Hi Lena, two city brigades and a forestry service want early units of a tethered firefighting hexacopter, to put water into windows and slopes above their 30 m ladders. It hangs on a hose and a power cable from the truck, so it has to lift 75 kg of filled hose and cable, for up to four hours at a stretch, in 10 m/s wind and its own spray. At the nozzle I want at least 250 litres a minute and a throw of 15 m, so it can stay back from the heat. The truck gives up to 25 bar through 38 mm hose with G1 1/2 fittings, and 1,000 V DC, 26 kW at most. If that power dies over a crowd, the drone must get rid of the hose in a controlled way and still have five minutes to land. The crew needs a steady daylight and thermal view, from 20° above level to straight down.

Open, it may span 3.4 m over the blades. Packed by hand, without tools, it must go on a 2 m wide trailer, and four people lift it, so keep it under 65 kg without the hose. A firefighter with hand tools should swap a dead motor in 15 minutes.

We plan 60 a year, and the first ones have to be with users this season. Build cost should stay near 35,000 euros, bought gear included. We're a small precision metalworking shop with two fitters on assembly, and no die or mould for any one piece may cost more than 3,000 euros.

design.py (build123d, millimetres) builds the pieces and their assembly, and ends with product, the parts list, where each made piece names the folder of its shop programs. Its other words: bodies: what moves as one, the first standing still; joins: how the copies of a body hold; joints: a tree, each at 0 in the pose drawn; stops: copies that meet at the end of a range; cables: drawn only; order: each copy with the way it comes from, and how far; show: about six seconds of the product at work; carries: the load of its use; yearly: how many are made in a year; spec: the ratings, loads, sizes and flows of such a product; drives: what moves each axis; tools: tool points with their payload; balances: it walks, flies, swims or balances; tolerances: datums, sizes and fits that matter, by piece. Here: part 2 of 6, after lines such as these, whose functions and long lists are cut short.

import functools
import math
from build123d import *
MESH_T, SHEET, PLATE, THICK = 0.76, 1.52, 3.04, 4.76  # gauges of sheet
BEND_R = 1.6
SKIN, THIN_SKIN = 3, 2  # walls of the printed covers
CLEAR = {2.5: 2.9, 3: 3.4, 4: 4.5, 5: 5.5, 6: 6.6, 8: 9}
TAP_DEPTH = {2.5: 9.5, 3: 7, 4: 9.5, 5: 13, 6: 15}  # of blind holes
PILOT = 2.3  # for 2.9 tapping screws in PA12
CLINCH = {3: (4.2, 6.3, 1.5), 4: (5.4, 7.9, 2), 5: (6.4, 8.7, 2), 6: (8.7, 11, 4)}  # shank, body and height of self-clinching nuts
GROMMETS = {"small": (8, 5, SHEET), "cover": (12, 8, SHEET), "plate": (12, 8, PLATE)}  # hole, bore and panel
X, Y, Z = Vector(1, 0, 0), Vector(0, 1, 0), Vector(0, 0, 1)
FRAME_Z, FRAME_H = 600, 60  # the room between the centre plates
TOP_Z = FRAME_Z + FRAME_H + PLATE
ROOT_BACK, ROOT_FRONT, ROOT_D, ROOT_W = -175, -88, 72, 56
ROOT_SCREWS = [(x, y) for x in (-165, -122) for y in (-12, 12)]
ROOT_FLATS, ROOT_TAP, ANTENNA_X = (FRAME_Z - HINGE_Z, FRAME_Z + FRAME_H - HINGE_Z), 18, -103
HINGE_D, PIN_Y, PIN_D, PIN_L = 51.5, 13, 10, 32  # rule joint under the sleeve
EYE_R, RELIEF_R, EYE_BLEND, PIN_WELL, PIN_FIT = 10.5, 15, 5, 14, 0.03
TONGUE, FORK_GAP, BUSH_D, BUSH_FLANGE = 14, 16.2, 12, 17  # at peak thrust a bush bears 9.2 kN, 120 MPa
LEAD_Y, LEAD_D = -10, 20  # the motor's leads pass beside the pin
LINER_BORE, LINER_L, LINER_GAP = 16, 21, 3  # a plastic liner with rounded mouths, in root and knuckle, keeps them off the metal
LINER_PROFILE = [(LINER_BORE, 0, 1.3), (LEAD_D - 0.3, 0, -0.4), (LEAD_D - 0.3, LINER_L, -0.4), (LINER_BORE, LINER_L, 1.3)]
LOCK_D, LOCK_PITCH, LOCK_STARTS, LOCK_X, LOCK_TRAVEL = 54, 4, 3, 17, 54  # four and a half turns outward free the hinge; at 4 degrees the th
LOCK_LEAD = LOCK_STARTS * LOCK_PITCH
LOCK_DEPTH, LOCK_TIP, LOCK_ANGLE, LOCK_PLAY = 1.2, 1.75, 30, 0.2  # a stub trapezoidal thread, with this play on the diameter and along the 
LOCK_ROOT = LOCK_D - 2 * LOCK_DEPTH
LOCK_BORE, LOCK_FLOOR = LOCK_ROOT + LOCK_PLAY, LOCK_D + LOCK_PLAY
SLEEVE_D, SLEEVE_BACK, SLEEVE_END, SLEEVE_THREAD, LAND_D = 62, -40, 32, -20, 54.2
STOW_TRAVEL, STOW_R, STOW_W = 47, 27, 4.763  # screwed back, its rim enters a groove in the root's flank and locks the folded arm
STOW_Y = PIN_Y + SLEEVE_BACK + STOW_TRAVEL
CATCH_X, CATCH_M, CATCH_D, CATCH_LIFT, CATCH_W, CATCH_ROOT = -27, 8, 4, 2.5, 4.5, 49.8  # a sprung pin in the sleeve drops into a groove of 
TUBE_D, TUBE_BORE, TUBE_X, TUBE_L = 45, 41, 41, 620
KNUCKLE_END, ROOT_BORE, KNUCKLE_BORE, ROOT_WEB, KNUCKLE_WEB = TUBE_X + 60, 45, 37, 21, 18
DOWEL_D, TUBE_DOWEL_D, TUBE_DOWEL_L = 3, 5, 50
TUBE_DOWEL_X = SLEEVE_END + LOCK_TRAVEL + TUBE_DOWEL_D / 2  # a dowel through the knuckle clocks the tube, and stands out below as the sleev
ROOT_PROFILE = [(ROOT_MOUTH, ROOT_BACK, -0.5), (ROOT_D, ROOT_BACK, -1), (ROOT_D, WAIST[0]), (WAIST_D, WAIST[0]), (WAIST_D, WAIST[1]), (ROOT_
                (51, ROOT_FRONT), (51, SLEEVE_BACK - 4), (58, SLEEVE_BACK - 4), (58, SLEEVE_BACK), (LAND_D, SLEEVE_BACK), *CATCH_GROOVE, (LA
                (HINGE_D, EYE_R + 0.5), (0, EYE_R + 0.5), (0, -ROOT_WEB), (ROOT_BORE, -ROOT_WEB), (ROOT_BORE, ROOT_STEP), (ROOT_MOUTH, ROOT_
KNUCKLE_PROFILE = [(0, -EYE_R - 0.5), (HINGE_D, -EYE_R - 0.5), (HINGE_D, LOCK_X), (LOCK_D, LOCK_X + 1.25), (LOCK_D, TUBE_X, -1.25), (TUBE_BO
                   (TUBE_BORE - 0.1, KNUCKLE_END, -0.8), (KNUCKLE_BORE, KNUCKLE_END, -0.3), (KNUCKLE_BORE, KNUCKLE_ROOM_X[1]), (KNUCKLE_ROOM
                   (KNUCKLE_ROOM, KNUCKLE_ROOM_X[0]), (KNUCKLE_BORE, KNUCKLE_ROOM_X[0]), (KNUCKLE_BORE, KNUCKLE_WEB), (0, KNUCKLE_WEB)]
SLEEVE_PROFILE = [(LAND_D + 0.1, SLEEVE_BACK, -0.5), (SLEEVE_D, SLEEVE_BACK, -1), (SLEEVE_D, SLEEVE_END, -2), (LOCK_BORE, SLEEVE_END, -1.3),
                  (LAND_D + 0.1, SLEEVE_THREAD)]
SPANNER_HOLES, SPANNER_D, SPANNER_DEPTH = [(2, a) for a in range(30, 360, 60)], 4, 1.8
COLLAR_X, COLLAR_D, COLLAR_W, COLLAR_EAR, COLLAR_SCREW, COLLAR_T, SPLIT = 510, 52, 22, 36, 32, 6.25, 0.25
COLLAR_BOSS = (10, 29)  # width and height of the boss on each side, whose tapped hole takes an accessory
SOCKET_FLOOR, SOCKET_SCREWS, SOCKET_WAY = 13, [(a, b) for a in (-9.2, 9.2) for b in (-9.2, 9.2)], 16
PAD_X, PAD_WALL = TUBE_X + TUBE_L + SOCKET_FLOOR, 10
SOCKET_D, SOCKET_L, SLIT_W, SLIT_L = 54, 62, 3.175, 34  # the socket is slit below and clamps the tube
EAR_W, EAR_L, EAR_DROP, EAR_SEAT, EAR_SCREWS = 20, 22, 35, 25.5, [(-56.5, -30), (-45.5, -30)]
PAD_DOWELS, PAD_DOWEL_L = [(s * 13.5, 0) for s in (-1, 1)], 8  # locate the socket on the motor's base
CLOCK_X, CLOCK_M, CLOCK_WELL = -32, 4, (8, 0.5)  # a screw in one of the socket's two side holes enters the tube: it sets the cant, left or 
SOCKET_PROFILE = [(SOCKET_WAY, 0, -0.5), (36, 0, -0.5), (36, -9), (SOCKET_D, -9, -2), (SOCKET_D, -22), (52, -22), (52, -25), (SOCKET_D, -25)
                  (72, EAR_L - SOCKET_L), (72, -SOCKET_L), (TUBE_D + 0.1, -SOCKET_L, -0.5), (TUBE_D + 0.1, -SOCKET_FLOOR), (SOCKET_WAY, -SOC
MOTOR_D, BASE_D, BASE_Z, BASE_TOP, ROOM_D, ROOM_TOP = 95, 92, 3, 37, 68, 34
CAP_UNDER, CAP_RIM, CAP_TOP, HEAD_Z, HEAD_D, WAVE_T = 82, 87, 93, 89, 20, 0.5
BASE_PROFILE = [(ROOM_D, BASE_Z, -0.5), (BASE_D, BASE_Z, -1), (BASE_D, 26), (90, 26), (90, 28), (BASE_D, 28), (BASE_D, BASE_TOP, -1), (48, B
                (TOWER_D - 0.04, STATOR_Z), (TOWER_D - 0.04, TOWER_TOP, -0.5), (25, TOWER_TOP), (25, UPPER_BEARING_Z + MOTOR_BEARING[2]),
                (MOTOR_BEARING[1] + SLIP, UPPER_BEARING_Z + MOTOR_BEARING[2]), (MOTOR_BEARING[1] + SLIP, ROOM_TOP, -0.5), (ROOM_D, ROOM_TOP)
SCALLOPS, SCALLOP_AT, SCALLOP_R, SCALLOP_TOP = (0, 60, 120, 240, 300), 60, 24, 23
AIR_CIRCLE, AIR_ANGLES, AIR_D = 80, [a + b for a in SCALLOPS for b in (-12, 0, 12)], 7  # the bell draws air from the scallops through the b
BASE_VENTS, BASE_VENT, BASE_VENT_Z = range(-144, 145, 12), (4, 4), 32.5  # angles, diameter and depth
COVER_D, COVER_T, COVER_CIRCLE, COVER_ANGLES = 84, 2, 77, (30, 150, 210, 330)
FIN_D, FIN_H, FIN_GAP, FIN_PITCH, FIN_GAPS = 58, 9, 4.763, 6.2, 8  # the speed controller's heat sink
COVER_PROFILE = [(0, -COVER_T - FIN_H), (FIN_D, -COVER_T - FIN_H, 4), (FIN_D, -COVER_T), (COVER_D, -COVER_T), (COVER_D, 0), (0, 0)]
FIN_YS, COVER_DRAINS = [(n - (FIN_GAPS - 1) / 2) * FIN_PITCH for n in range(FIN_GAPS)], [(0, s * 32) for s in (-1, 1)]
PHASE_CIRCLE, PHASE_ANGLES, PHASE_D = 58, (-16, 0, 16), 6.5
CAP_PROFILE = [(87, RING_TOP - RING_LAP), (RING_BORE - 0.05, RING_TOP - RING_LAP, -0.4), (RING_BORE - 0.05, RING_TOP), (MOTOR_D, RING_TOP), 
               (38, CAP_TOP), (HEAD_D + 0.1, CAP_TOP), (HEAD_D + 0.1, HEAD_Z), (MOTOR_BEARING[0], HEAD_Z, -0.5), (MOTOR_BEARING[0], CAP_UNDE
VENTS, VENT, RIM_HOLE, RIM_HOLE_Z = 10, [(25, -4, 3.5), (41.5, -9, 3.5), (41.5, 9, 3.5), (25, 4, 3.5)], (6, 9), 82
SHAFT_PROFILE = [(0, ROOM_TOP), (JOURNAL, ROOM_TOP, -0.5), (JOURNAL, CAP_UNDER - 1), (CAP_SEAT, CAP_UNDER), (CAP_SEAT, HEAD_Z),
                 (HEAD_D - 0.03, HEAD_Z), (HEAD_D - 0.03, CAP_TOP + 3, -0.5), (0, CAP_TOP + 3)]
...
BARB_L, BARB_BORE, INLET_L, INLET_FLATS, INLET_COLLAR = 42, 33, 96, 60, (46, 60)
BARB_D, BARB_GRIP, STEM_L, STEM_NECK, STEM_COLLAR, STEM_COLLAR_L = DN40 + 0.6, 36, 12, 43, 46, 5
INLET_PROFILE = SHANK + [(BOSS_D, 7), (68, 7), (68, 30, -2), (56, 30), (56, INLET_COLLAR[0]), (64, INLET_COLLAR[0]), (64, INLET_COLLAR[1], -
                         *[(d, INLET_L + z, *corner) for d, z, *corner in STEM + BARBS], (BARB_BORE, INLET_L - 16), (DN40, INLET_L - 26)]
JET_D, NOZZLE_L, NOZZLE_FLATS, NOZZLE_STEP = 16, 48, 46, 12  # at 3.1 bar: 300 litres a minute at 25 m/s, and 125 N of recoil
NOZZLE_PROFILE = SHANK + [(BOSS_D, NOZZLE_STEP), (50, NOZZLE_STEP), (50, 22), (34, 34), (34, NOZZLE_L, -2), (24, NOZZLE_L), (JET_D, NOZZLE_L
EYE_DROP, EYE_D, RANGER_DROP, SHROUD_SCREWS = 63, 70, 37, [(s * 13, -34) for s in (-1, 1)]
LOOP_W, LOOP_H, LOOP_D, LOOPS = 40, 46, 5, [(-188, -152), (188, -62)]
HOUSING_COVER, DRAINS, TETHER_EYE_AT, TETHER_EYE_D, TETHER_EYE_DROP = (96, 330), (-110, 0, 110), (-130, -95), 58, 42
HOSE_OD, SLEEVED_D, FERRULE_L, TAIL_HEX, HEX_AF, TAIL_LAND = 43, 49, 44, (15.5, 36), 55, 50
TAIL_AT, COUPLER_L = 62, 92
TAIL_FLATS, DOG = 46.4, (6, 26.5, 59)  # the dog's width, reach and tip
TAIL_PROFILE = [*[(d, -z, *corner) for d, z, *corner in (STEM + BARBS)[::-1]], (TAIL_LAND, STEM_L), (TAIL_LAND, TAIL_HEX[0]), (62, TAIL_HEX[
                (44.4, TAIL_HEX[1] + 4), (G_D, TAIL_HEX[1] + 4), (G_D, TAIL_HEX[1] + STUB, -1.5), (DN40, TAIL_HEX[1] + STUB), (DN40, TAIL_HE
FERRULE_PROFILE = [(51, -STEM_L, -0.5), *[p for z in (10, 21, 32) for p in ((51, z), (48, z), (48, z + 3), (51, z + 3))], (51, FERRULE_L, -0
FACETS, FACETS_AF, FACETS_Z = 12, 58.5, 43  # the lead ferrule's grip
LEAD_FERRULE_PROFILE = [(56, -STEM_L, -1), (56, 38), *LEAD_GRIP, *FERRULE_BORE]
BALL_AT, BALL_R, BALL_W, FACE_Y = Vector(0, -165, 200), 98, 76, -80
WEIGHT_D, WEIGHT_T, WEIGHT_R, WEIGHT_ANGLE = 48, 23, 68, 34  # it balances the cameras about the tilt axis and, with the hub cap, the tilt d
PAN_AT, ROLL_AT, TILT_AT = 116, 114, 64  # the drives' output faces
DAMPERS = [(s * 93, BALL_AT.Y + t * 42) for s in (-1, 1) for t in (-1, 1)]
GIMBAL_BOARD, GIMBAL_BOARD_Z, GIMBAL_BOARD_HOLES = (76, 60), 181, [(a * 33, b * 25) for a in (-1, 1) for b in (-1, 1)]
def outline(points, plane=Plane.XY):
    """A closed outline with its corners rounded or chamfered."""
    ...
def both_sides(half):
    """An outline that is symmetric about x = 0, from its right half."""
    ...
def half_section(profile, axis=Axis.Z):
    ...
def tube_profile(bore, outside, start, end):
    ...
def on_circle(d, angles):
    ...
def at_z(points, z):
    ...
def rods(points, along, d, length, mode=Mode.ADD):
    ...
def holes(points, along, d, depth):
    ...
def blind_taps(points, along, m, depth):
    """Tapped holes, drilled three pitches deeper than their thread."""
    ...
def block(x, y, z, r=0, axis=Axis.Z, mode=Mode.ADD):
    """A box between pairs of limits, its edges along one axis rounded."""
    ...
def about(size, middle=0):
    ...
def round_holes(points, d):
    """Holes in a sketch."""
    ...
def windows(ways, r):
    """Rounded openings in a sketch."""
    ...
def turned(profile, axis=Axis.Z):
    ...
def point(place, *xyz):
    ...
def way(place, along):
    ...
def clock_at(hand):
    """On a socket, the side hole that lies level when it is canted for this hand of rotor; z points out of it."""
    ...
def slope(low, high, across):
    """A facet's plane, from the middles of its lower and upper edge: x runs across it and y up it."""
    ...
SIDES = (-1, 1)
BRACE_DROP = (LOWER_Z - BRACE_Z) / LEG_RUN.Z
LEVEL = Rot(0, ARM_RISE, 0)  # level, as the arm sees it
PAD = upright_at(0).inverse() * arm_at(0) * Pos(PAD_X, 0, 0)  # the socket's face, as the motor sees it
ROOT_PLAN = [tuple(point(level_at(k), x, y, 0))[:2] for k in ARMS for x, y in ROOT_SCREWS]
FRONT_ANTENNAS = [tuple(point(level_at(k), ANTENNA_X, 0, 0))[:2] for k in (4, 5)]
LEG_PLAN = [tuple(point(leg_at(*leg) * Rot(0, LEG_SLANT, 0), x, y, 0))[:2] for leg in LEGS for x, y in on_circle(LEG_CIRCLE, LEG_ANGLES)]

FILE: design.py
WALLS = [(Rot(0, 0, a - 90) * Pos(0, SIDE_WALL_AT), SIDE_WALL_L) for a in SIDE_WALLS] + [(Pos(s * SHORT_WALL_X, SHORT_WALL_Y) * Rot(0, 0, 90), SHORT_WALL_L) for s in SIDES]
BUS_FEET = [on_circle(2 * BUS_FOOT, [turn + a for a in (0, 120, 240)]) for turn in BUS_TURNS]
CONTACTS = on_circle(2 * BUS_FOOT, CONTACT_ANGLES)
BROW = slope((0, LIP_Y, LIP_H), (0, BROW_Y, CANOPY_H), X)
FRONT_FACET = slope((0, ROOF_BASE[0][1], 0), (0, ROOF_TOP[0][1], ROOF_H), X)
SIDE_FACETS = [slope((s * ROOF_BASE[1][0], -6, 0), (s * ROOF_TOP[0][0], -6, ROOF_H), s * Y) for s in SIDES]
GUARDS = [Plane((s * (CANOPY_W - THIN_SKIN - SHEET), WINDOW_Y, GUARD_Z), s * Y, s * X) for s in SIDES]
FAN_FACES = [Plane((s * FAN_X, WINDOW_Y, FAN_Z), s * Y, s * X).location for s in SIDES]
DRIVES = [Pos(BALL_AT) * plane.location for plane in (Plane(Z * PAN_AT, Y, Z), Plane(Y * ROLL_AT, Z, Y), Plane(X * TILT_AT, Y, X))]
SECOND_TAIL_AT = TAIL_AT + 2 * TAIL_HEX[1] + COUPLER_L
WEIGHT_WAY = way(Rot(0, 0, WEIGHT_ANGLE), Y)


# ================================================================ Centre frame
def centre_plate(half):
    """What both centre plates have: the screws of roots and posts, and slots for the walls' tabs."""
    with BuildSketch() as plan:
        add(outline(both_sides(half)))
        round_holes(ROOT_PLAN, CLEAR[5])
        round_holes(FRAME_POSTS + WALL_POSTS, CLEAR[4])
        with Locations(*[place * Pos(s * length / 4, 0) for place, length in WALLS for s in SIDES]):
            Rectangle(TAB_L + TAB_PLAY, PLATE + TAB_PLAY, mode=Mode.SUBTRACT)
    return plan.sketch


def make_lower_plate():
    with BuildPart() as plate:
        with BuildSketch():
            add(centre_plate(LOWER_OUTLINE))
            round_holes(LEG_PLAN + RAIL_SCREWS + [EARTH], CLEAR[5])
            round_holes(BUS_FEET[0] + BUS_FEET[1] + CHANGEOVER_SCREWS, CLEAR[4])
            round_holes([TETHER_AT], GLAND_M + 0.4)
            windows([(LOWER_SLOT, *SLOT)], SLOT_R)
            windows(LOWER_WINDOWS, 20)
        extrude(amount=THICK)
    return plate.part


def make_upper_plate():
    with BuildPart() as plate:
        with BuildSketch():
            add(centre_plate(UPPER_OUTLINE))
            round_holes(FRONT_ANTENNAS, CLEAR[6])
            round_holes(REAR_ANTENNAS, CLINCH[6][0])
            round_holes(CONVERTER_FEET, CLINCH[5][0])
            round_holes(NOSE_COLUMNS + SHELL_COLUMNS, CLINCH[4][0])
            windows([STUD_WINDOW, TETHER_WINDOW, (UPPER_SLOT, *SLOT)], SLOT_R)
        extrude(amount=PLATE)
    return plate.part


def wall(length):
    with BuildPart() as piece:
        with BuildSketch():
            with Locations((0, -TAB_PLAY / 2)):
                Rectangle(length, FRAME_H - TAB_PLAY)
            with GridLocations(length / 2, 0, 2, 1):
                Rectangle(TAB_L, FRAME_H + 5)
            with GridLocations(length / 2, 0, 2, 1):
                Circle(GROMMETS["plate"][0] / 2, mode=Mode.SUBTRACT)  # for air and the antennas' leads
        extrude(amount=PLATE)
    return piece.part


def make_side_wall():
    return wall(SIDE_WALL_L)


def make_short_wall():
    return wall(SHORT_WALL_L)


def channel(half, base, tip, plane):
    """The section of a sheet bent to a U: its back lies at base, its legs end at tip."""
    return outline(both_sides([(half - SHEET, base + SHEET, BEND_R), (half - SHEET, tip), (half, tip), (half, base, BEND_R + SHEET)]), plane)


def make_nose_wall():
    with BuildPart() as piece:
        extrude(channel(NOSE_W, NOSE_Y, NOSE_BACK, Plane.XY.offset(NOSE_Z)), TOP_Z - NOSE_Z, Z)
        for x, z, d in NOSE_HOLES:
            holes([(x, NOSE_Y, z)], Y, d, SHEET)
    return piece.part


def make_wall_post():
    with BuildPart() as post:
        block(about(POST_W), about(POST_W), (0, FRAME_H))
        blind_taps([(0, 0, 0)], Z, 4, TAP_DEPTH[4])
        blind_taps([(0, 0, FRAME_H)], -Z, 4, TAP_DEPTH[4])
        holes([(0, -POST_W / 2, NOSE_SCREW_Z - FRAME_Z)], Y, 4, POST_W)
    return post.part


def make_busbar():
    with BuildPart() as bar:
        with BuildSketch() as star:
            for a in (0, 60, 120):
                SlotOverall(2 * BUS_R, BUS_W, rotation=a)
            fillet([v for v in star.vertices() if Vector(v).length < BUS_W + 1], 4)
            round_holes(on_circle(2 * BUS_LUG, range(0, 360, 60)) + on_circle(2 * HUB_TAP, [HUB_ANGLE]), CLINCH[5][0])
            round_holes(BUS_FEET[0], CLEAR[4])
            round_holes(CONTACTS + [(0, 0)], CLINCH[6][0])
        extrude(amount=PLATE)
    return bar.part


def make_radar_bracket():
    w, h, t = RADAR_BAR
    with BuildPart() as bracket:
        extrude(outline(both_sides([(w / 2, 0), (w / 2, -t, 5)]), Plane.XY.offset(-h / 2)), h, Z)
        block(about(RADAR[0] + 0.4), (-t, RADAR[2] - 2 - t), about(RADAR[1] + 0.4), mode=Mode.SUBTRACT)
        block(about(RADAR[0]), (-10, 0), about(h - 2 * SKIN), mode=Mode.SUBTRACT)
        holes([(0, 0, 0)], -Y, 8, t)
        holes([(s * RADAR_SCREW_X, 0, 0) for s in SIDES], -Y, CLEAR[4], t)
        holes([(s * RADAR_SCREW_X, -t, 0) for s in SIDES], Y, 8.5, 3)
    return bracket.part


def lid_plan(by):
    with BuildSketch() as plan:
        add(outline(both_sides(LID_PLAN)))
        offset(amount=by)
    return plan.sketch


def make_avionics_deck():
    with BuildPart() as deck:
        with BuildSketch():
            add(lid_plan(DECK_RIM))
            round_holes(DECK_SCREWS, CLEAR[4])
            round_holes([(x, y + HUB_BOARD_Y) for x, y in HUB_BOARD_HOLES] + LID_SCREWS, CLINCH[3][0])
            round_holes([BREATHER_AT], BREATHER_D)
            windows([((0, ENTRY_Y), *ENTRY)], 4)
        extrude(amount=SHEET)
    return deck.part


def make_avionics_lid():
    with BuildPart() as room:
        extrude(lid_plan(-LID_WALL), LID_H - LID_WALL, Z)
        chamfer(room.faces().sort_by(Axis.Z)[-1].edges(), LID_BEVEL - 0.6 * LID_WALL)
    with BuildPart() as lid:
        extrude(Pos(0, 0, LID_FEET) * lid_plan(0), LID_H - LID_FEET, Z)
        chamfer(lid.faces().sort_by(Axis.Z)[-1].edges(), LID_BEVEL)
        extrude(Pos(0, 0, LID_FEET) * lid_plan(LID_FLANGE[0]), LID_FLANGE[1], Z)
        add(room.part, mode=Mode.SUBTRACT)
        rods(at_z(LID_SCREWS, 0), Z, 6.4, LID_FEET)
        holes(at_z(LID_SCREWS, 0), Z, CLEAR[3], LID_FEET + LID_FLANGE[1])
    return lid.part


def duct_run(wall):
    """From the fans' flange to the side guard, rising to the window."""
    with BuildPart() as run:
        for (w, h), at in ((DUCT_IN, (0, 0, DUCT_FLANGE)), (DUCT_OUT, (0, WINDOW_Z - FAN_Z, CANOPY_W - THIN_SKIN - SHEET - DUCT_GAP - FAN_X))):
            with BuildSketch(Plane(at)):
                RectangleRounded(w + 2 * wall, h + 2 * wall, 3 + wall)
        loft()
    return run.part


def make_air_duct():
    with BuildPart() as duct:
        block(*map(about, FAN_BLOCK), (0, DUCT_FLANGE), 3)
        block(*map(about, DUCT_IN), (0, DUCT_FLANGE), 3, mode=Mode.SUBTRACT)
        add(duct_run(DUCT_WALL))
        add(duct_run(0), mode=Mode.SUBTRACT)
        holes(at_z(DUCT_SCREWS, 0), Z, CLEAR[3], DUCT_FLANGE)
    return duct.part


def board(size, screw_holes):
    with BuildPart() as piece:
        with BuildSketch():
            Rectangle(*size)
            round_holes(screw_holes, 3.2)
        extrude(amount=BOARD_T)
    return piece.part


def make_hub_board():
    return board(HUB_BOARD, HUB_BOARD_HOLES)


def make_gimbal_board():
    return board(GIMBAL_BOARD, GIMBAL_BOARD_HOLES)


# ================================================================ Canopy
@functools.cache
def canopy_walls():
    """Nose and shell in one, before the seam parts them."""
    with BuildPart() as room:
        extrude(outline(both_sides(CANOPY_ROOM)), CANOPY_H - THIN_SKIN, Z)
        split(bisect_by=BROW.offset(-9), keep=Keep.BOTTOM)
    with BuildPart() as walls:
        extrude(outline(both_sides(CANOPY_PLAN)), CANOPY_H, Z)
        split(bisect_by=BROW, keep=Keep.BOTTOM)
        chamfer([e for e in walls.edges() if e.center().Z > 1 and abs(abs(e.center().X) - NOSE_W) + abs(e.center().Y + 165) > 1], 1.5)
        add(room.part, mode=Mode.SUBTRACT)
        extrude(outline(both_sides(LEDGE_OPENING)), CANOPY_H, Z, mode=Mode.SUBTRACT)
        rods(at_z(NOSE_COLUMNS + SHELL_COLUMNS, 0), Z, 15, CANOPY_H - 1.5)
        holes(at_z(NOSE_COLUMNS + SHELL_COLUMNS, 0), Z, CLEAR[4], 5)
        holes(at_z(NOSE_COLUMNS + SHELL_COLUMNS, 5), Z, 8.4, CANOPY_H)
        holes(at_z(ROOF_SCREWS, CANOPY_H), -Z, CLEAR[3], SKIN)
    return walls.part


def make_canopy_nose():
    with BuildPart() as nose:
        add(canopy_walls())
        block(about(600), (SEAM_Y - 0.4, 300), (0, CANOPY_H), mode=Mode.SUBTRACT)
        with BuildSketch(BROW):
            RectangleRounded(PANEL[0] + 0.6, PANEL[1] + 0.6, 2.3)
        extrude(amount=-REBATE, mode=Mode.SUBTRACT)
        with BuildSketch(BROW):
            RectangleRounded(PANEL[0] - 36, PANEL[1] - 32, 6)  # service opening
        extrude(amount=-12, mode=Mode.SUBTRACT)
        holes([BROW.from_local_coords(p) for p in PANEL_SCREWS], -BROW.z_dir, PILOT, 12)
        for s in SIDES:  # seams beside the panel, down the lip
            block(about(BROW_SEAM[0], s * PANEL[0] / 2), (LIP_Y, LIP_Y + BROW_SEAM[1]), (0, LIP_H), mode=Mode.SUBTRACT)
        for s in SIDES:  # slots behind the antennas
            low, high = (Vector(s * x, y, 50) for x, y in CANOPY_PLAN[1:3])
            with Locations(Plane(low + (high - low) * 0.3, high - low, Z)):
                Box(22, 12, 46, mode=Mode.SUBTRACT)
    return nose.part


def make_canopy_shell():
    with BuildPart() as shell:
        add(canopy_walls())
        block(about(600), (-300, SEAM_Y), (0, CANOPY_H), mode=Mode.SUBTRACT)
        for guard in GUARDS:
            with BuildSketch(guard):
                with Locations((0, WINDOW_Z - GUARD_Z)):
                    RectangleRounded(*WINDOW, 2)
                with Locations(*GUARD_SCREWS):
                    Circle(CLEAR[3] / 2)
            extrude(amount=10, mode=Mode.SUBTRACT)
        holes([(0, CANOPY_PLAN[-1][1], STOP_Z)], -Y, 16.2, SKIN)
    return shell.part


def roof_body(inset):
    a, b, c, d = (Vector(*p) for p in ROOF_BASE)
    front, side, back = (Vector(*p, ROOF_H) for p in ROOF_TOP)
    with BuildPart() as body:
        block(about(500), about(500), (0, ROOF_H - inset))
        for p, q, apex in ((a - X, a, front), (a, b, front), (b, c, side), (c, d, side), (d, d - X, back)):
            normal = (q - p).cross(apex - p)
            for s in SIDES if abs(normal.X) > 0.01 else (1,):
                split(bisect_by=Plane((s * p.X, p.Y, 0), z_dir=(s * normal.X, normal.Y, normal.Z)).offset(-inset), keep=Keep.BOTTOM)
    return body.part


def grown(half, by):
    return both_sides([(x + by, y + by * math.copysign(1, y), r) for x, y, r in half])


def make_canopy_roof():
    with BuildPart() as bosses:
        rods(at_z(ROOF_SCREWS, 0), Z, 10, ROOF_H)
        add(roof_body(1), mode=Mode.INTERSECT)
    with BuildPart() as roof:
        add(roof_body(0))
        add(roof_body(THIN_SKIN), mode=Mode.SUBTRACT)
        add(bosses.part)
        holes(at_z(ROOF_SCREWS, 0), Z, PILOT, 8.5)
        with Locations((0, RADOME_Y, ROOF_H + 1)):
            Cone(RADOME_D / 2, RADOME_D / 2 - 2, 2)
        holes([(0, RADOME_Y, ROOF_H + 2)], -Z, RADOME_D - 24, 1.2)
        for facet, half in ((FRONT_FACET, FRONT_MESH), *((f, SIDE_MESH) for f in SIDE_FACETS)):
            extrude(outline(grown(half, 0.3), facet), MESH_REBATE, -facet.z_dir, mode=Mode.SUBTRACT)
            extrude(outline(grown(half, 1 - MESH_RIM), facet), THIN_SKIN + 1, -facet.z_dir, mode=Mode.SUBTRACT)
        with BuildSketch(FRONT_FACET):
            with Locations((0, FRONT_MESH[1][1] + 1 + DRIP_RIB[0] / 2)):
                SlotOverall(2 * FRONT_MESH[1][0], DRIP_RIB[0])
        extrude(amount=DRIP_RIB[1])
    return roof.part


def make_front_panel():
    with BuildPart() as panel:
        with BuildSketch():
            RectangleRounded(*PANEL, 2)
            round_holes(PANEL_SCREWS, CLEAR[3])
        extrude(amount=SHEET)
    return panel.part


def mesh(half):
    (low_x, low, _), (high_x, high, _) = half
    edge, rise = MESH_RIM + MESH_HOLE / 2 - 1, MESH_PITCH * math.sin(math.radians(60))
    rows = int((high - low - 2 * edge) / rise) + 1
    spots = [((i + j % 2 / 2) * MESH_PITCH, (low + high) / 2 + (j - (rows - 1) / 2) * rise) for j in range(rows) for i in range(-20, 20)]
    with BuildPart() as piece:
        with BuildSketch():
            add(outline(both_sides(half)))
            round_holes([(x, y) for x, y in spots if abs(x) < low_x + (high_x - low_x) * (y - low) / (high - low) - edge], MESH_HOLE)
        extrude(amount=MESH_T)
    return piece.part


def make_front_mesh():
    return mesh(FRONT_MESH)


def make_side_mesh():
    return mesh(SIDE_MESH)


def make_side_guard():
    with BuildPart() as guard:
        with BuildSketch():
            RectangleRounded(*GUARD, 3)
            round_holes(GUARD_SCREWS, CLINCH[3][0])
            windows([((x, WINDOW_Z - GUARD_Z), 24, WINDOW[1] - 4) for x in (-27, 0, 27)], 2)
        extrude(amount=SHEET)
    return guard.part


# ================================================================ Arms
def hinge_half(side):
    """What one half of the hinge keeps: all behind its butt face and mitre, and the eye round the pin."""
    with BuildSketch() as kept:
        add(outline([(0, -45), (0, PIN_Y), (side * 35, PIN_Y + 35), (side * 50, PIN_Y + 35), (side * 50, -45)]))
        with Locations((0, PIN_Y)):
            Circle(EYE_R)
        fillet([v for v in kept.vertices() if abs((Vector(v) - Y * PIN_Y).length - EYE_R) < 0.01 and (abs(v.X) < 0.01 and v.Y < PIN_Y or abs(side * v.X - v.Y + PIN_Y) < 0.01)], EYE_BLEND)
    return kept.sketch


def rule_joint(side):
    return Pos(0, 0, -30) * Face.make_rect(60, 70).cut(hinge_half(side))


def make_arm_root():
    low, high = ROOT_FLATS
    with BuildPart() as flats:
        for z in ((low - 20, low), (high, high + 20)):
            block((ROOT_BACK - 5, ROOT_FRONT + 3), about(ROOT_D + 2), z)
        for s in SIDES:
            block((ROOT_BACK - 5, ROOT_FRONT + 3), (s * ROOT_W / 2, s * ROOT_D), about(2 * ROOT_D))
        rods(at_z(ROOT_SCREWS, low), Z, 5, ROOT_TAP)
        rods(at_z(ROOT_SCREWS, high), -Z, 5, ROOT_TAP)
        rods([(ANTENNA_X, 0, high)], -Z, 6, 12)
    with BuildPart() as root:
        revolve(half_section(ROOT_PROFILE, Axis.X), Axis.X)
        add(LEVEL * flats.part, mode=Mode.SUBTRACT)
        extrude(rule_joint(-1), 60, Z, mode=Mode.SUBTRACT)
        block((-RELIEF_R, 20), (LEAD_Y, 30), about(FORK_GAP), mode=Mode.SUBTRACT)
        holes([(EYE_R, LEAD_Y, 0)], -X, LEAD_D, EYE_R + ROOT_WEB)
        with BuildSketch(Plane((PIN_Y, STOW_Y, 0), z_dir=Y)):
            Circle(STOW_R + STOW_W)
            Circle(STOW_R, mode=Mode.SUBTRACT)
        extrude(amount=HINGE_D / 2, mode=Mode.SUBTRACT)
        holes([(0, PIN_Y, -30)], Z, PIN_D - PIN_FIT, 60)
        for s in SIDES:
            holes([(0, PIN_Y, s * PIN_L / 2)], Z * s, PIN_WELL, 14)
    return root.part


def lock_grooves(floor, mouth, places):
    """The lock's thread, between two diameters: one turn of its groove, from each place on the arm's +y side."""
    wide = LOCK_TIP / 2 + abs(mouth - floor) / 2 * math.tan(math.radians(LOCK_ANGLE / 2))
    with BuildPart() as turn:
        with BuildLine() as path:
            Helix(LOCK_LEAD, LOCK_LEAD, floor / 2)
        sweep(half_section([(floor, -LOCK_TIP / 2), (mouth, -wide), (mouth, wide), (floor, LOCK_TIP / 2)]), path.line, is_frenet=True)
    return [Plane.YZ.offset(x) * turn.part for x in places]


def make_arm_knuckle():
    with BuildPart() as knuckle:
        revolve(half_section(KNUCKLE_PROFILE, Axis.X), Axis.X)
        for groove in lock_grooves(LOCK_ROOT, LOCK_D + 1, range(LOCK_PITCH, TUBE_X + 2, LOCK_PITCH)):
            add(groove, mode=Mode.SUBTRACT)
        extrude(rule_joint(1), 60, Z, mode=Mode.SUBTRACT)
        for s in SIDES:
            holes([(0, PIN_Y, s * TONGUE / 2)], Z * s, 2 * RELIEF_R, 30)
        holes([(0, PIN_Y, -30)], Z, BUSH_D, 60)
        holes([(-EYE_R, LEAD_Y, 0)], X, LEAD_D, EYE_R + LINER_L)
        holes([(TUBE_DOWEL_X, 0, TUBE_D / 2)], -Z, TUBE_DOWEL_D, TUBE_D)
    return knuckle.part


def make_lead_liner():
    return turned(LINER_PROFILE, Axis.X)


def radial(angle):
    return Vector(0, -math.sin(math.radians(angle)), math.cos(math.radians(angle)))

def make_lock_sleeve():
    with BuildPart() as sleeve:
        revolve(half_section(SLEEVE_PROFILE, Axis.X), Axis.X)
        for groove in lock_grooves(LOCK_FLOOR, LOCK_BORE - 1, range(SLEEVE_THREAD - LOCK_LEAD + LOCK_PITCH // 2, SLEEVE_END + 2, LOCK_PITCH)):
            add(groove, mode=Mode.SUBTRACT)
        for x, a in SPANNER_HOLES:
            holes([X * x + radial(a) * SLEEVE_D / 2], -radial(a), SPANNER_D, SPANNER_DEPTH)
        holes([(CATCH_X, 0, SLEEVE_D / 2)], -Z, CATCH_M, 8)  # M8 x 1 for the catch
    return sleeve.part


def make_collar_half():
    with BuildPart() as half:
        with BuildSketch() as section:
            Circle(COLLAR_D / 2)
            Rectangle(2 * COLLAR_EAR, 2 * COLLAR_T)
            fillet([v for v in section.vertices() if abs(abs(v.Y) - COLLAR_T) < 0.01 and abs(v.X) < COLLAR_D / 2], 5)
            add(outline(both_sides([(COLLAR_BOSS[0] / 2 + 10, TUBE_D / 2 - 3), (COLLAR_BOSS[0] / 2, COLLAR_BOSS[1], 2)])))
            Circle(TUBE_D / 2, mode=Mode.SUBTRACT)
            with Locations((0, SPLIT)):
                Rectangle(100, 50, align=(Align.CENTER, Align.MAX), mode=Mode.SUBTRACT)
        extrude(amount=COLLAR_W / 2, both=True)
        holes([(COLLAR_SCREW, 0, 0)], Y, CLEAR[3], COLLAR_T)
        holes([(-COLLAR_SCREW, 0, 0)], Y, 3, COLLAR_T)
        holes([(0, 0, 0)], Y, 4, COLLAR_BOSS[1])
    return half.part


def socket_section():
    """The mouth with its clamping ear, as seen along the arm."""
    with BuildSketch() as section:
        Circle(SOCKET_D / 2)
        RectangleRounded(EAR_W, EAR_DROP, 3, align=(Align.CENTER, Align.MAX))
        fillet([v for v in section.vertices() if abs(abs(v.X) - EAR_W / 2) < 0.01 and abs(Vector(v).length - SOCKET_D / 2) < 0.01], 5)
    return Plane.YZ.offset(-SOCKET_L) * section.sketch


def make_motor_socket():
    with BuildPart() as socket:
        revolve(half_section(SOCKET_PROFILE, Axis.X), Axis.X)
        extrude(Plane.YZ.offset(-SOCKET_L) * Face.make_rect(80, 80).cut(Plane.YZ.offset(-SOCKET_L).to_local_coords(socket_section())), EAR_L, X, mode=Mode.SUBTRACT)
        block((-SOCKET_L, EAR_L - SOCKET_L), (EAR_W / 2, EAR_W), (-EAR_DROP, -EAR_SEAT), mode=Mode.SUBTRACT)  # seat for the screws' heads
        with BuildSketch(Plane.XY.offset(-EAR_DROP)):
            with Locations((-SOCKET_L, 0)):
                SlotCenterToCenter(2 * SLIT_L, SLIT_W)
        extrude(amount=EAR_DROP - TUBE_BORE / 2, mode=Mode.SUBTRACT)
        holes([(x, 0, z) for x, z in EAR_SCREWS], Y, CLEAR[4], EAR_W / 2)
        holes([(x, 0, z) for x, z in EAR_SCREWS], -Y, 4, EAR_W / 2)
        holes([(0, y, z) for y, z in SOCKET_SCREWS], -X, CLEAR[4], SOCKET_FLOOR)
        holes([(0, y, z) for y, z in PAD_DOWELS], -X, DOWEL_D + 0.03, SOCKET_FLOOR)
        for at in map(clock_at, SIDES):
            holes([at.position], way(at, Z), CLOCK_WELL[0], 2)
            holes([at.position], -way(at, Z), CLOCK_M, 6)
    return socket.part


# ================================================================ Motor and propeller
def make_motor_base():
    with BuildPart() as pad:
        block((-20, 0), about(60), about(70))
        rods([(0, y, z) for y, z in SOCKET_SCREWS], X, 4, PAD_WALL)
        rods([(0, y, z) for y, z in PAD_DOWELS], X, DOWEL_D - PIN_FIT, PAD_WALL + 2)
        rods([(0, 0, 0)], X, SOCKET_WAY, PAD_WALL)
    with BuildPart() as base:
        revolve(half_section(BASE_PROFILE), Axis.Z)
        holes(at_z(on_circle(2 * SCALLOP_AT, SCALLOPS), 0), Z, 2 * SCALLOP_R, SCALLOP_TOP)
        blind_taps(at_z(on_circle(COVER_CIRCLE, COVER_ANGLES), BASE_Z), Z, 3, TAP_DEPTH[3])
        holes(at_z(on_circle(PHASE_CIRCLE, PHASE_ANGLES), ROOM_TOP), Z, PHASE_D, BASE_TOP - ROOM_TOP)
        holes(at_z(on_circle(AIR_CIRCLE, AIR_ANGLES), SCALLOP_TOP), Z, AIR_D, BASE_TOP - SCALLOP_TOP)
        for rim in map(Vector, on_circle(BASE_D, BASE_VENTS)):
            holes([rim + Z * BASE_VENT_Z], -rim, *BASE_VENT)
        add(PAD * pad.part, mode=Mode.SUBTRACT)
    return base.part


def make_base_cover():
    with BuildPart() as cover:
        revolve(half_section(COVER_PROFILE), Axis.Z)
        for y in FIN_YS:
            block(about(COVER_D), about(FIN_GAP, y), (-COVER_T - FIN_H, -COVER_T), mode=Mode.SUBTRACT)
        holes(at_z(on_circle(COVER_CIRCLE, COVER_ANGLES), 0), -Z, CLEAR[3], COVER_T)
        holes(at_z(COVER_DRAINS, 0), -Z, CLEAR[3], COVER_T)
    return cover.part


def make_bell_cap():
    with BuildPart() as cap:
        revolve(half_section(CAP_PROFILE), Axis.Z)
        for a in range(0, 360, 360 // VENTS):
            extrude(outline(VENT, Plane.XY.offset(CAP_UNDER).rotated((0, 0, a))), CAP_TOP - CAP_UNDER, Z, mode=Mode.SUBTRACT)
            rim = Vector(*on_circle(MOTOR_D, [a])[0])
            holes([rim + Z * RIM_HOLE_Z], -rim, *RIM_HOLE)
        holes(at_z(HUB_SCREWS, CAP_UNDER), Z, 4, CAP_TOP - CAP_UNDER)
    return cap.part


def make_motor_shaft():
    with BuildPart() as shaft:
        revolve(half_section(SHAFT_PROFILE), Axis.Z)
        blind_taps([(0, 0, ROOM_TOP)], Z, 6, TAP_DEPTH[6])
        holes([(0, 0, CAP_TOP + 3)], -Z, *SHAFT_BORE)
    return shaft.part


def make_outer_spacer():
    return turned(tube_profile(*OUTER_SPACER))


def make_inner_spacer():
    return turned(tube_profile(*INNER_SPACER))


def hub_plan():
    with BuildSketch() as plan:
        SlotOverall(HUB_L, HUB_W)
        Circle(HUB_D / 2)
        fillet([v for v in plan.vertices() if abs(abs(v.Y) - HUB_W / 2) < 0.01 and abs(v.X) < HUB_D / 2], 8)
        round_holes([(s * PIVOT_X, 0) for s in SIDES], PIVOT_D)
        round_holes(HUB_SCREWS, CLEAR[4])
    return plan.sketch


def make_prop_hub():
    with BuildPart() as hub:
        rods([(0, 0, CAP_TOP)], Z, HUB_D, HUB_TOP - CAP_TOP)
        for s in SIDES:  # the flats stop the blades
            block((s * HUB_STOP, s * HUB_D), about(HUB_D), (HUB_SEAT, HUB_TOP), mode=Mode.SUBTRACT)
        extrude(Pos(0, 0, HUB_NECK) * hub_plan(), HUB_SEAT - HUB_NECK, Z)
        holes(at_z(HUB_SCREWS, CAP_TOP), Z, CLEAR[4], HUB_TOP - CAP_TOP)
        holes([(0, 0, CAP_TOP)], Z, HEAD_D, HUB_PILOT)  # pilot on the shaft's head
        holes([(0, 0, CAP_TOP)], Z, HUB_BORE, HUB_TOP - CAP_TOP)
    return hub.part


def make_hub_plate():
    with BuildPart() as plate:
        extrude(hub_plan(), THICK, Z)
    return plate.part


def chord_line(row, hand, u):
    """A point of a blade's camber line; u runs from the leading edge, 0, to the trailing edge, 1."""
    x, lead, trail, _, angle = row
    y = lead + (trail - lead) * u
    out = max(x - BLADE_ROWS[0][0], 0)
    arch = BLADE_CONE * out * (1 - out / (BLADE_ROWS[-1][0] - BLADE_ROWS[0][0]))
    return Vector(x, hand * y, arch + y * math.tan(math.radians(angle)) + 0.008 * min(angle, 12) * (lead - trail) * u * (1 - u))


def aerofoil(row, hand):
    steps = (0, 0.03, 0.1, 0.25, 0.45, 0.7, 0.87, 1)
    half = [BLADE_LAND / 2 + (row[3] - BLADE_LAND) * 1.3 * math.sqrt(u) * (1 - u) for u in steps]
    upper, lower = ([chord_line(row, hand, u) + Z * s * h for u, h in zip(steps, half)] for s in (1, -1))
    knots = [math.sqrt(u) for u in steps]
    return Wire([Edge.make_spline(upper, parameters=knots), Edge.make_line(upper[-1], lower[-1]), Edge.make_spline(lower, parameters=knots), Edge.make_line(lower[0], upper[0])])


def blade(hand):
    """Bought: hot-pressed carbon with a solid root, its fibres laid round the eye. It pulls 4.9 kN at top speed, 77 MPa on the pivot's shoulder."""
    with BuildPart() as piece:
        with BuildSketch():
            Circle(BLADE_R)
            Rectangle(20, 2 * BLADE_R, align=(Align.MIN, Align.CENTER))
        extrude(amount=BLADE_T / 2, both=True, taper=1)
        add(Solid.make_loft([aerofoil(row, hand) for row in BLADE_ROWS]))
        holes([(0, 0, -BLADE_T / 2)], Z, BLADE_BORE, BLADE_T)
    return piece.part


def make_left_blade():
    return blade(-1)


def make_right_blade():
    return blade(1)


# ================================================================ Landing gear
def make_leg_socket():
    face = Plane(Rot(0, LEG_SLANT, 0))
    with BuildPart() as socket:
        revolve(half_section(LEG_SOCKET_PROFILE), Axis.Z)
        split(bisect_by=face, keep=Keep.BOTTOM)
        blind_taps([face.from_local_coords(p) for p in on_circle(LEG_CIRCLE, LEG_ANGLES)], -face.z_dir, 5, TAP_DEPTH[5])
    return socket.part


def make_skid_tee():
    skid = way(Rot(0, -TEE_SLANT, 0), X)
    with BuildPart() as tee:
        revolve(half_section(TEE_PROFILE), Axis.Z)
        holes([skid * -TEE_D], skid, TEE_BORE, 2 * TEE_D)
    return tee.part


def make_skid_cap():
    return turned(SKID_CAP_PROFILE)


def make_leg_brace():
    half, lean = LEG_TOP_HALF + LEG_RUN.Y * BRACE_DROP, math.tan(math.radians(TEE_SLANT))
    with BuildPart() as brace:
        extrude(outline(both_sides([(half + 20 + lean * BRACE_H / 2, -BRACE_H / 2, 3), (half + 20 - lean * BRACE_H / 2, BRACE_H / 2, 3)]), Plane.XY.offset(BRACE_SPLIT)), BRACE_T - BRACE_SPLIT, Z)
        chamfer(brace.faces().sort_by(Axis.Z)[-1].edges(), 2.5)
        for s in SIDES:
            up = Vector(-s * lean, 1, 0).normalized()
            holes([X * s * half - up * BRACE_H], up, LEG_D, 2 * BRACE_H)
        with BuildSketch():  # hollow between the legs, but for the screws' bosses
            RectangleRounded(BRACE_ROOM, BRACE_H - 2 * SKIN, SKIN)
            round_holes([(s * x, y) for x, y in BRACE_SCREWS for s in SIDES], BRACE_BOSS)
        extrude(amount=BRACE_T - SKIN, mode=Mode.SUBTRACT)
        holes(at_z(BRACE_SCREWS, 0), Z, CLEAR[4], BRACE_T)
        holes(at_z(BRACE_SCREWS, 12), Z, 9, BRACE_T)
        holes([(-x, y, 0) for x, y in BRACE_SCREWS], Z, 3.3, 16)
    return brace.part


# ================================================================ Payload rails and battery bay
def make_rail_hanger():
    t, w, h = RAIL_HANGER
    with BuildPart() as hanger:
        extrude(outline(both_sides([(w / 2, CLAMP[2] - h, -2), (w / 2, CLAMP[2])]), Plane.YZ.offset(-t / 2)), t, X)
        holes([(-t / 2, 0, 0)], X, RAIL_D + 0.1, t)
        blind_taps(at_z(RAIL_HOLES, CLAMP[2]), -Z, 5, RAIL_TAP)
    return hanger.part


def make_rail_clamp():
    with BuildPart() as half:
        extrude(outline(both_sides([(CLAMP[1] / 2, SPLIT), (CLAMP[1] / 2, CLAMP[2], -2)]), Plane.YZ.offset(-CLAMP[0] / 2)), CLAMP[0], X)
        holes([(-CLAMP[0] / 2, 0, 0)], X, RAIL_D, CLAMP[0])
        holes(at_z(CLAMP_HOLES, 0), Z, CLEAR[5], CLAMP[2])
        holes([(*PINCH, 0)], Z, CLEAR[4], CLAMP[2])
        holes([(PINCH[0], -PINCH[1], 0)], Z, 4, CLAMP[2])  # for the screw of the other half
    return half.part


def make_clamp_cap():
    with BuildPart() as cap:
        with BuildSketch():
            RectangleRounded(*CLAMP_CAP, 6)
            round_holes([(RAIL_HANGER_X - CAP_X, y) for _, y in RAIL_HOLES], CLEAR[5])
            round_holes([(CLAMP_X - CAP_X + u, y) for u, y in CLAMP_HOLES], CLAMP_WELL)
            round_holes([(CLAMP_X - CAP_X + PINCH[0], PINCH[1])], PINCH_WELL)
        extrude(amount=PLATE)
    return cap.part


def make_payload_deck():
    with BuildPart() as deck:
        with BuildSketch():
            add(outline(both_sides(PAYLOAD_OUTLINE)))
            windows(PAYLOAD_WINDOWS, 14)
            round_holes([point(at, PINCH[0], -PINCH[1]) for at in CLAMPS], PINCH_WELL)
            round_holes(DECK_BOLTS, CLINCH[5][0])
            round_holes(BAY_POSTS + [DECK_EARTH], CLEAR[5])
            round_holes(HANGER_SCREWS[:4], CLEAR[6])
            round_holes(HANGER_SCREWS[4:], HANGER_FLOAT)
        extrude(amount=THICK)
    return deck.part


def make_bay_post():
    with BuildPart() as post:
        block(about(BAY_POST[0]), about(BAY_POST[1]), (0, PAYLOAD_Z - BAY_Z))
        blind_taps([(0, 0, 0)], Z, 5, TAP_DEPTH[5])
        blind_taps([(0, 0, PAYLOAD_Z - BAY_Z)], -Z, 5, TAP_DEPTH[5])
        holes([(x, -BAY_POST[1] / 2, z - BAY_Z) for x, z in (DOOR_SCREW, *LATCH_SCREWS)], Y, 4, BAY_POST[1])
        holes([(0, -BAY_POST[1] / 2, z - BAY_Z) for z in POST_HOLES], Y, POST_HOLE_D, BAY_POST[1])
    return post.part


def make_bay_floor():
    with BuildPart() as floor:
        with BuildSketch():
            add(outline(both_sides([(103, -217, 9), (103, BAY_BACK + 2, 6)])))
            windows(BAY_WINDOWS, 12)
            round_holes(BAY_POSTS + BATTERY_SCREWS, CLEAR[5])
            round_holes(DAMPERS, CLEAR[4])
            round_holes(SHIELD_SCREWS, 4)
        extrude(amount=PLATE)
    return floor.part


def case_windows():
    with BuildSketch() as ways:
        for middle, w, h in BAY_WINDOWS:
            with Locations(middle):
                RectangleRounded(w - 10, h - 12, 12)
    return ways.sketch


def make_battery_case():
    with BuildPart() as case:
        extrude(channel(BAY_W / 2, BAY_Z, BAY_TOP, Plane.XZ.offset(-BAY_FRONT)), BAY_BACK - BAY_FRONT, Y)
        holes(at_z(BATTERY_SCREWS, BAY_Z), Z, CLEAR[5], SHEET)
        extrude(Pos(0, 0, BAY_Z) * case_windows(), SHEET, Z, mode=Mode.SUBTRACT)
        for (y, z), w, h in CASE_SIDE_WINDOWS:
            block(about(BAY_W), about(w, y), about(h, z), 12, Axis.X, Mode.SUBTRACT)
    return case.part


def make_hook_beam():
    w, t = BAY_POST
    with BuildPart() as beam:
        block(about(BEAM_L), about(w), (0, t))
        holes([(x, 0, 0) for x, _ in BAY_POSTS[2:]], Z, CLEAR[5], t)
        holes([(x, 0, 0) for x, _ in BATTERY_SCREWS[2:]], Z, BEAM_WELL, t)  # for the battery's screws
        holes(at_z(HOOK_SCREWS, 0), Z, 5, t)
    return beam.part


def door_screws(places, depth):
    return [(x + u, BAY_FRONT - depth, z) for x, _ in BAY_POSTS[:2] for u, z in places]


def make_battery_door():
    edge, face, ear = DOOR_W / 2, BAY_FRONT - 14, BAY_FRONT - DOOR_T
    with BuildPart() as door:
        block(about(BAY_W), (face, BAY_FRONT), (BAY_Z + 2, BAY_TOP), 5, Axis.Y)
        chamfer(door.faces().sort_by(Axis.Y)[0].edges(), 2.5)
        block(about(2 * edge), (ear, BAY_FRONT), (BAY_Z + 10, BAY_TOP - 2))
        for s in SIDES:  # latch blocks
            block((s * (BAY_W / 2 + 2), s * edge), (BAY_FRONT - LATCH_T, ear), (476, BAY_TOP - 2), 3, Axis.Y)
        block(about(96), (face, face + 2.5), (438, 498), 8, Axis.Y, Mode.SUBTRACT)  # grip
        block(about(3, -8), (face, face + 5), (440, 496), mode=Mode.SUBTRACT)
        block(about(104), (face, face + 5), (BAY_Z, 433), mode=Mode.SUBTRACT)
        block(about(BAY_W - 12), (ear + 2, BAY_FRONT), (438, BAY_TOP - 6), mode=Mode.SUBTRACT)
        holes(door_screws([DOOR_SCREW, *LATCH_SCREWS], LATCH_T), Y, CLEAR[4], LATCH_T)
    return door.part


def make_spray_shield():
    (x0, x1, flange), top = SHIELD_FLANGE, BAY_Z - PLATE
    root = top - SHEET - BEND_R
    with BuildPart() as shield:
        extrude(outline([(x0, root), (x1, root), *SHIELD_OUTLINE], Plane.XZ.offset(-SHIELD_Y)), SHEET, Y)
        with BuildSketch(Plane.YZ.offset(x0)):
            add(outline([(SHIELD_Y, root - 5), (SHIELD_Y, top, BEND_R + SHEET), (SHIELD_Y + flange, top), (SHIELD_Y + flange, top - SHEET),
                         (SHIELD_Y + SHEET, top - SHEET, BEND_R), (SHIELD_Y + SHEET, root - 5)]))
        extrude(amount=x1 - x0, dir=X)
        holes(at_z(SHIELD_SCREWS, top), -Z, CLEAR[4], SHEET)
    return shield.part


# ================================================================ Water modules
def housing(side):
    x, mid, port = side * HOUSING_X, HOUSING_Z + HOUSING_W / 2, side * HOUSING_X + WATER_OFF
    with BuildPart() as room:
        block(about(HOUSING_W - 2 * THIN_SKIN, x), (HOUSING_FRONT + 5.5, HOUSING_BACK - THIN_SKIN), about(HOUSING_W - 2 * THIN_SKIN, mid), HOUSING_R - THIN_SKIN, Axis.Y)
        fillet(room.faces().sort_by(Axis.Y)[-1].edges(), 7 - THIN_SKIN)
    with BuildPart() as shell:
        block(about(HOUSING_W, x), (HOUSING_FRONT, HOUSING_BACK), about(HOUSING_W, mid), HOUSING_R, Axis.Y)
        fillet([e for f in shell.faces().filter_by(Axis.Y) for e in f.edges()], 7)
        add(room.part, mode=Mode.SUBTRACT)
        block(about(90, x), (HOUSING_FRONT + 5.5, HOUSING_BACK - 9), (HOUSING_Z, mid), mode=Mode.SUBTRACT)  # open below
        block((x - side * HOUSING_W / 2, x), about(PIPE_D + 3, CROSS_Y), (HOUSING_Z, WATER_Z + PIPE_D / 2 + 2), mode=Mode.SUBTRACT)  # the cross pipe's way in
        for w, depth in ((92, 1), (72, 2)):  # stepped front
            block(about(w, x + 2), (HOUSING_FRONT, HOUSING_FRONT + depth), about(w, mid - 2), 12, Axis.Y, Mode.SUBTRACT)
        block((x + side * (HOUSING_W / 2 - 0.5), x + side * HOUSING_W), (70, 125), (405, 445), 5, Axis.X, Mode.SUBTRACT)  # field for the rating plate
        holes([(port, HOUSING_FRONT, WATER_Z)], Y, BOSS_D + 1, 6)
        holes([(u, y, HANGER_TOP) for u, y in HANGER_SCREWS if u * side > 0], Z, 14.4, SKIN)
        holes([(x - side * 20, 10, HANGER_TOP)], Z, 12, SKIN)  # leads
        if side > 0:
            screws = [(port + u, HOUSING_FRONT, WATER_Z + v) for u, v in SHROUD_SCREWS]
            rods(screws, Y, 9, PORT_Y - HANGER_T - HOUSING_FRONT)  # bear on the hanger
            holes(screws, Y, CLEAR[3], 7)
    return shell.part


def make_inlet_housing():
    return housing(-1)


def make_nozzle_housing():
    return housing(1)


COVER_SCREWS = [(WATER_OFF + s * COVER_SCREW, y) for y in HANGER_YS for s in SIDES]


def make_housing_cover():
    with BuildPart() as cover:
        with BuildSketch():
            with Locations((0, (HOUSING_FRONT + HOUSING_BACK) / 2)):
                RectangleRounded(*HOUSING_COVER, 6)
            round_holes(COVER_SCREWS, CLEAR[4])
            round_holes([(0, y) for y in DRAINS], GROMMETS["cover"][0])
        extrude(amount=SHEET)
    return cover.part


def make_tie_loop():
    r = LOOP_W / 2
    with BuildPart() as loop:
        with BuildLine(Plane.XZ):
            Line((-r, 0), (-r, r - LOOP_H))
            CenterArc((0, r - LOOP_H), r, 180, 180)
            Line((r, r - LOOP_H), (r, 0))
        with BuildSketch():
            with Locations((-r, 0)):
                Circle(LOOP_D / 2)
        sweep()
    return loop.part


def make_tether_eye():
    """The slack of the hose is tied to it for transport."""
    with BuildPart() as eye:
        with BuildSketch():
            add(outline(both_sides([(11, -TETHER_EYE_DROP), (11, 0)])))
            with Locations((0, -TETHER_EYE_DROP)):
                Circle(TETHER_EYE_D / 2)
            round_holes([(x, y - TETHER_EYE_DROP) for x, y in on_circle(28, (30, 150, 270))], 19)
        extrude(amount=PLATE)
    return eye.part


def make_pipe_hanger():
    low, high = HOUSING_Z - WATER_Z, HANGER_TOP - WATER_Z
    with BuildPart() as hanger:
        with BuildSketch():
            add(outline(both_sides([(20, low, 2), (20, -34, 8), (HANGER_W / 2, -20, 8), (HANGER_W / 2, high, 2)])))
            Circle(HANGER_BORE / 2, mode=Mode.SUBTRACT)
            round_holes([HANGER_WAY[:2]], HANGER_WAY[2])
        extrude(amount=HANGER_T / 2, both=True)
        blind_taps([(s * HANGER_SCREW, high, 0) for s in SIDES], -Y, 6, TAP_DEPTH[6])
        blind_taps([(s * COVER_SCREW, low, 0) for s in SIDES], Y, 4, TAP_DEPTH[4])
        blind_taps(at_z(SHROUD_SCREWS, HANGER_T / 2), -Z, 3, TAP_DEPTH[4])
    return hanger.part


def make_hanger_spacer():
    return turned(SPACER_PROFILE)


def pipe(length, mitred_start):
    """Along x from 0, with 45 degree mitres that lean toward +y."""
    with BuildPart() as piece:
        with BuildSketch(Plane.YZ.offset(-PIPE_D if mitred_start else 0)):
            Circle(PIPE_D / 2)
            Circle(PIPE_D / 2 - PIPE_WALL, mode=Mode.SUBTRACT)
        extrude(amount=length + 2 * PIPE_D)
        split(bisect_by=Plane(X * length, z_dir=(1, 1, 0)), keep=Keep.BOTTOM)
        if mitred_start:
            split(bisect_by=Plane((0, 0, 0), z_dir=(-1, 1, 0)), keep=Keep.BOTTOM)
    return piece.part


def make_return_pipe():
    return pipe(CROSS_Y - RETURN_Y, False)


def make_cross_pipe():
    return pipe(NOZZLE_X - INLET_X, True)


def make_barrel():
    return pipe(CROSS_Y - BARREL_Y, False)


def make_pipe_nipple():
    return turned(NIPPLE_PROFILE)


def with_flats(profile, across, z):
    with BuildPart() as piece:
        revolve(half_section(profile), Axis.Z)
        for s in SIDES:
            block((s * across / 2, s * across), about(2 * across), z, mode=Mode.SUBTRACT)
    return piece.part


def make_inlet():
    return with_flats(INLET_PROFILE, INLET_FLATS, INLET_COLLAR)


def make_nozzle():
    return with_flats(NOZZLE_PROFILE, NOZZLE_FLATS, (NOZZLE_STEP, NOZZLE_L))


def make_strap_eye():
    with BuildPart() as eye:
        with BuildSketch() as plan:
            Circle(BOSS_D / 2 + 6)
            add(outline(both_sides([(26, -EYE_DROP), (26, 0)])))
            with Locations((0, -EYE_DROP)):
                Circle(EYE_D / 2)
            with Locations((0, -EYE_DROP - 30)):
                RectangleRounded(28, 16, 5)
            Circle(BOSS_D / 2 + 0.2, mode=Mode.SUBTRACT)
            add(outline(both_sides([(6, -EYE_DROP - 12, 2), (8, -EYE_DROP - 21, 2), (23, -EYE_DROP - 12, 8), (20, -EYE_DROP + 16, 8)])), mode=Mode.SUBTRACT)
            windows([((0, -EYE_DROP - 29), 16, 6)], 2.5)
            round_holes(SHROUD_SCREWS, CLEAR[3])
        extrude(amount=THICK)
    return eye.part

def make_nozzle_shroud():
    front = NOZZLE_L - 16
    with BuildPart() as shroud:
        for z, r, w in ((0, 33, 26), (front, 23, 16)):
            with BuildSketch(Plane.XY.offset(z)):
                add(outline(both_sides([(w, -48, 8), (r, -12, 20), (r, r, r - 2)])))
        loft()
        revolve(half_section([(0, 0), (BOSS_D + 1, 0), (BOSS_D + 1, 2), (51, 2), (51, 12), (35, 24), (35, front), (0, front)]), Axis.Z, mode=Mode.SUBTRACT)
        holes([(0, -RANGER_DROP, 8)], Z, 14.2, front)
        holes([(0, -RANGER_DROP, 0)], Z, 6, 8)
        block(about(5), (-50, -RANGER_DROP), (0, 5), mode=Mode.SUBTRACT)  # the sensor's lead
        holes(at_z(SHROUD_SCREWS, 0), Z, CLEAR[3], 6)
        holes(at_z(SHROUD_SCREWS, 6), Z, 7, front)
    return shroud.part


def make_hose_tail():
    with BuildPart() as tail:
        revolve(half_section(TAIL_PROFILE), Axis.Z)
        with BuildSketch(Plane.XY.offset(TAIL_HEX[0])):
            Circle(HEX_AF)
            RegularPolygon(HEX_AF / 2, 6, major_radius=False, mode=Mode.SUBTRACT)
        extrude(amount=TAIL_HEX[1] - TAIL_HEX[0], mode=Mode.SUBTRACT)
        for s in SIDES:
            block((s * TAIL_FLATS / 2, s * TAIL_LAND), about(TAIL_LAND), (STEM_L, TAIL_HEX[0]), mode=Mode.SUBTRACT)
    return tail.part


def make_ferrule():
    return turned(FERRULE_PROFILE)


def make_lead_ferrule(profile=LEAD_FERRULE_PROFILE):
    with BuildPart() as ferrule:
        revolve(half_section(profile), Axis.Z)
        with BuildSketch(Plane.XY.offset(FACETS_Z)):
            Circle(FACETS_AF)
            RegularPolygon(FACETS_AF / 2, FACETS, major_radius=False, mode=Mode.SUBTRACT)
        extrude(amount=TAIL_AT - FACETS_Z, mode=Mode.SUBTRACT)
    return ferrule.part
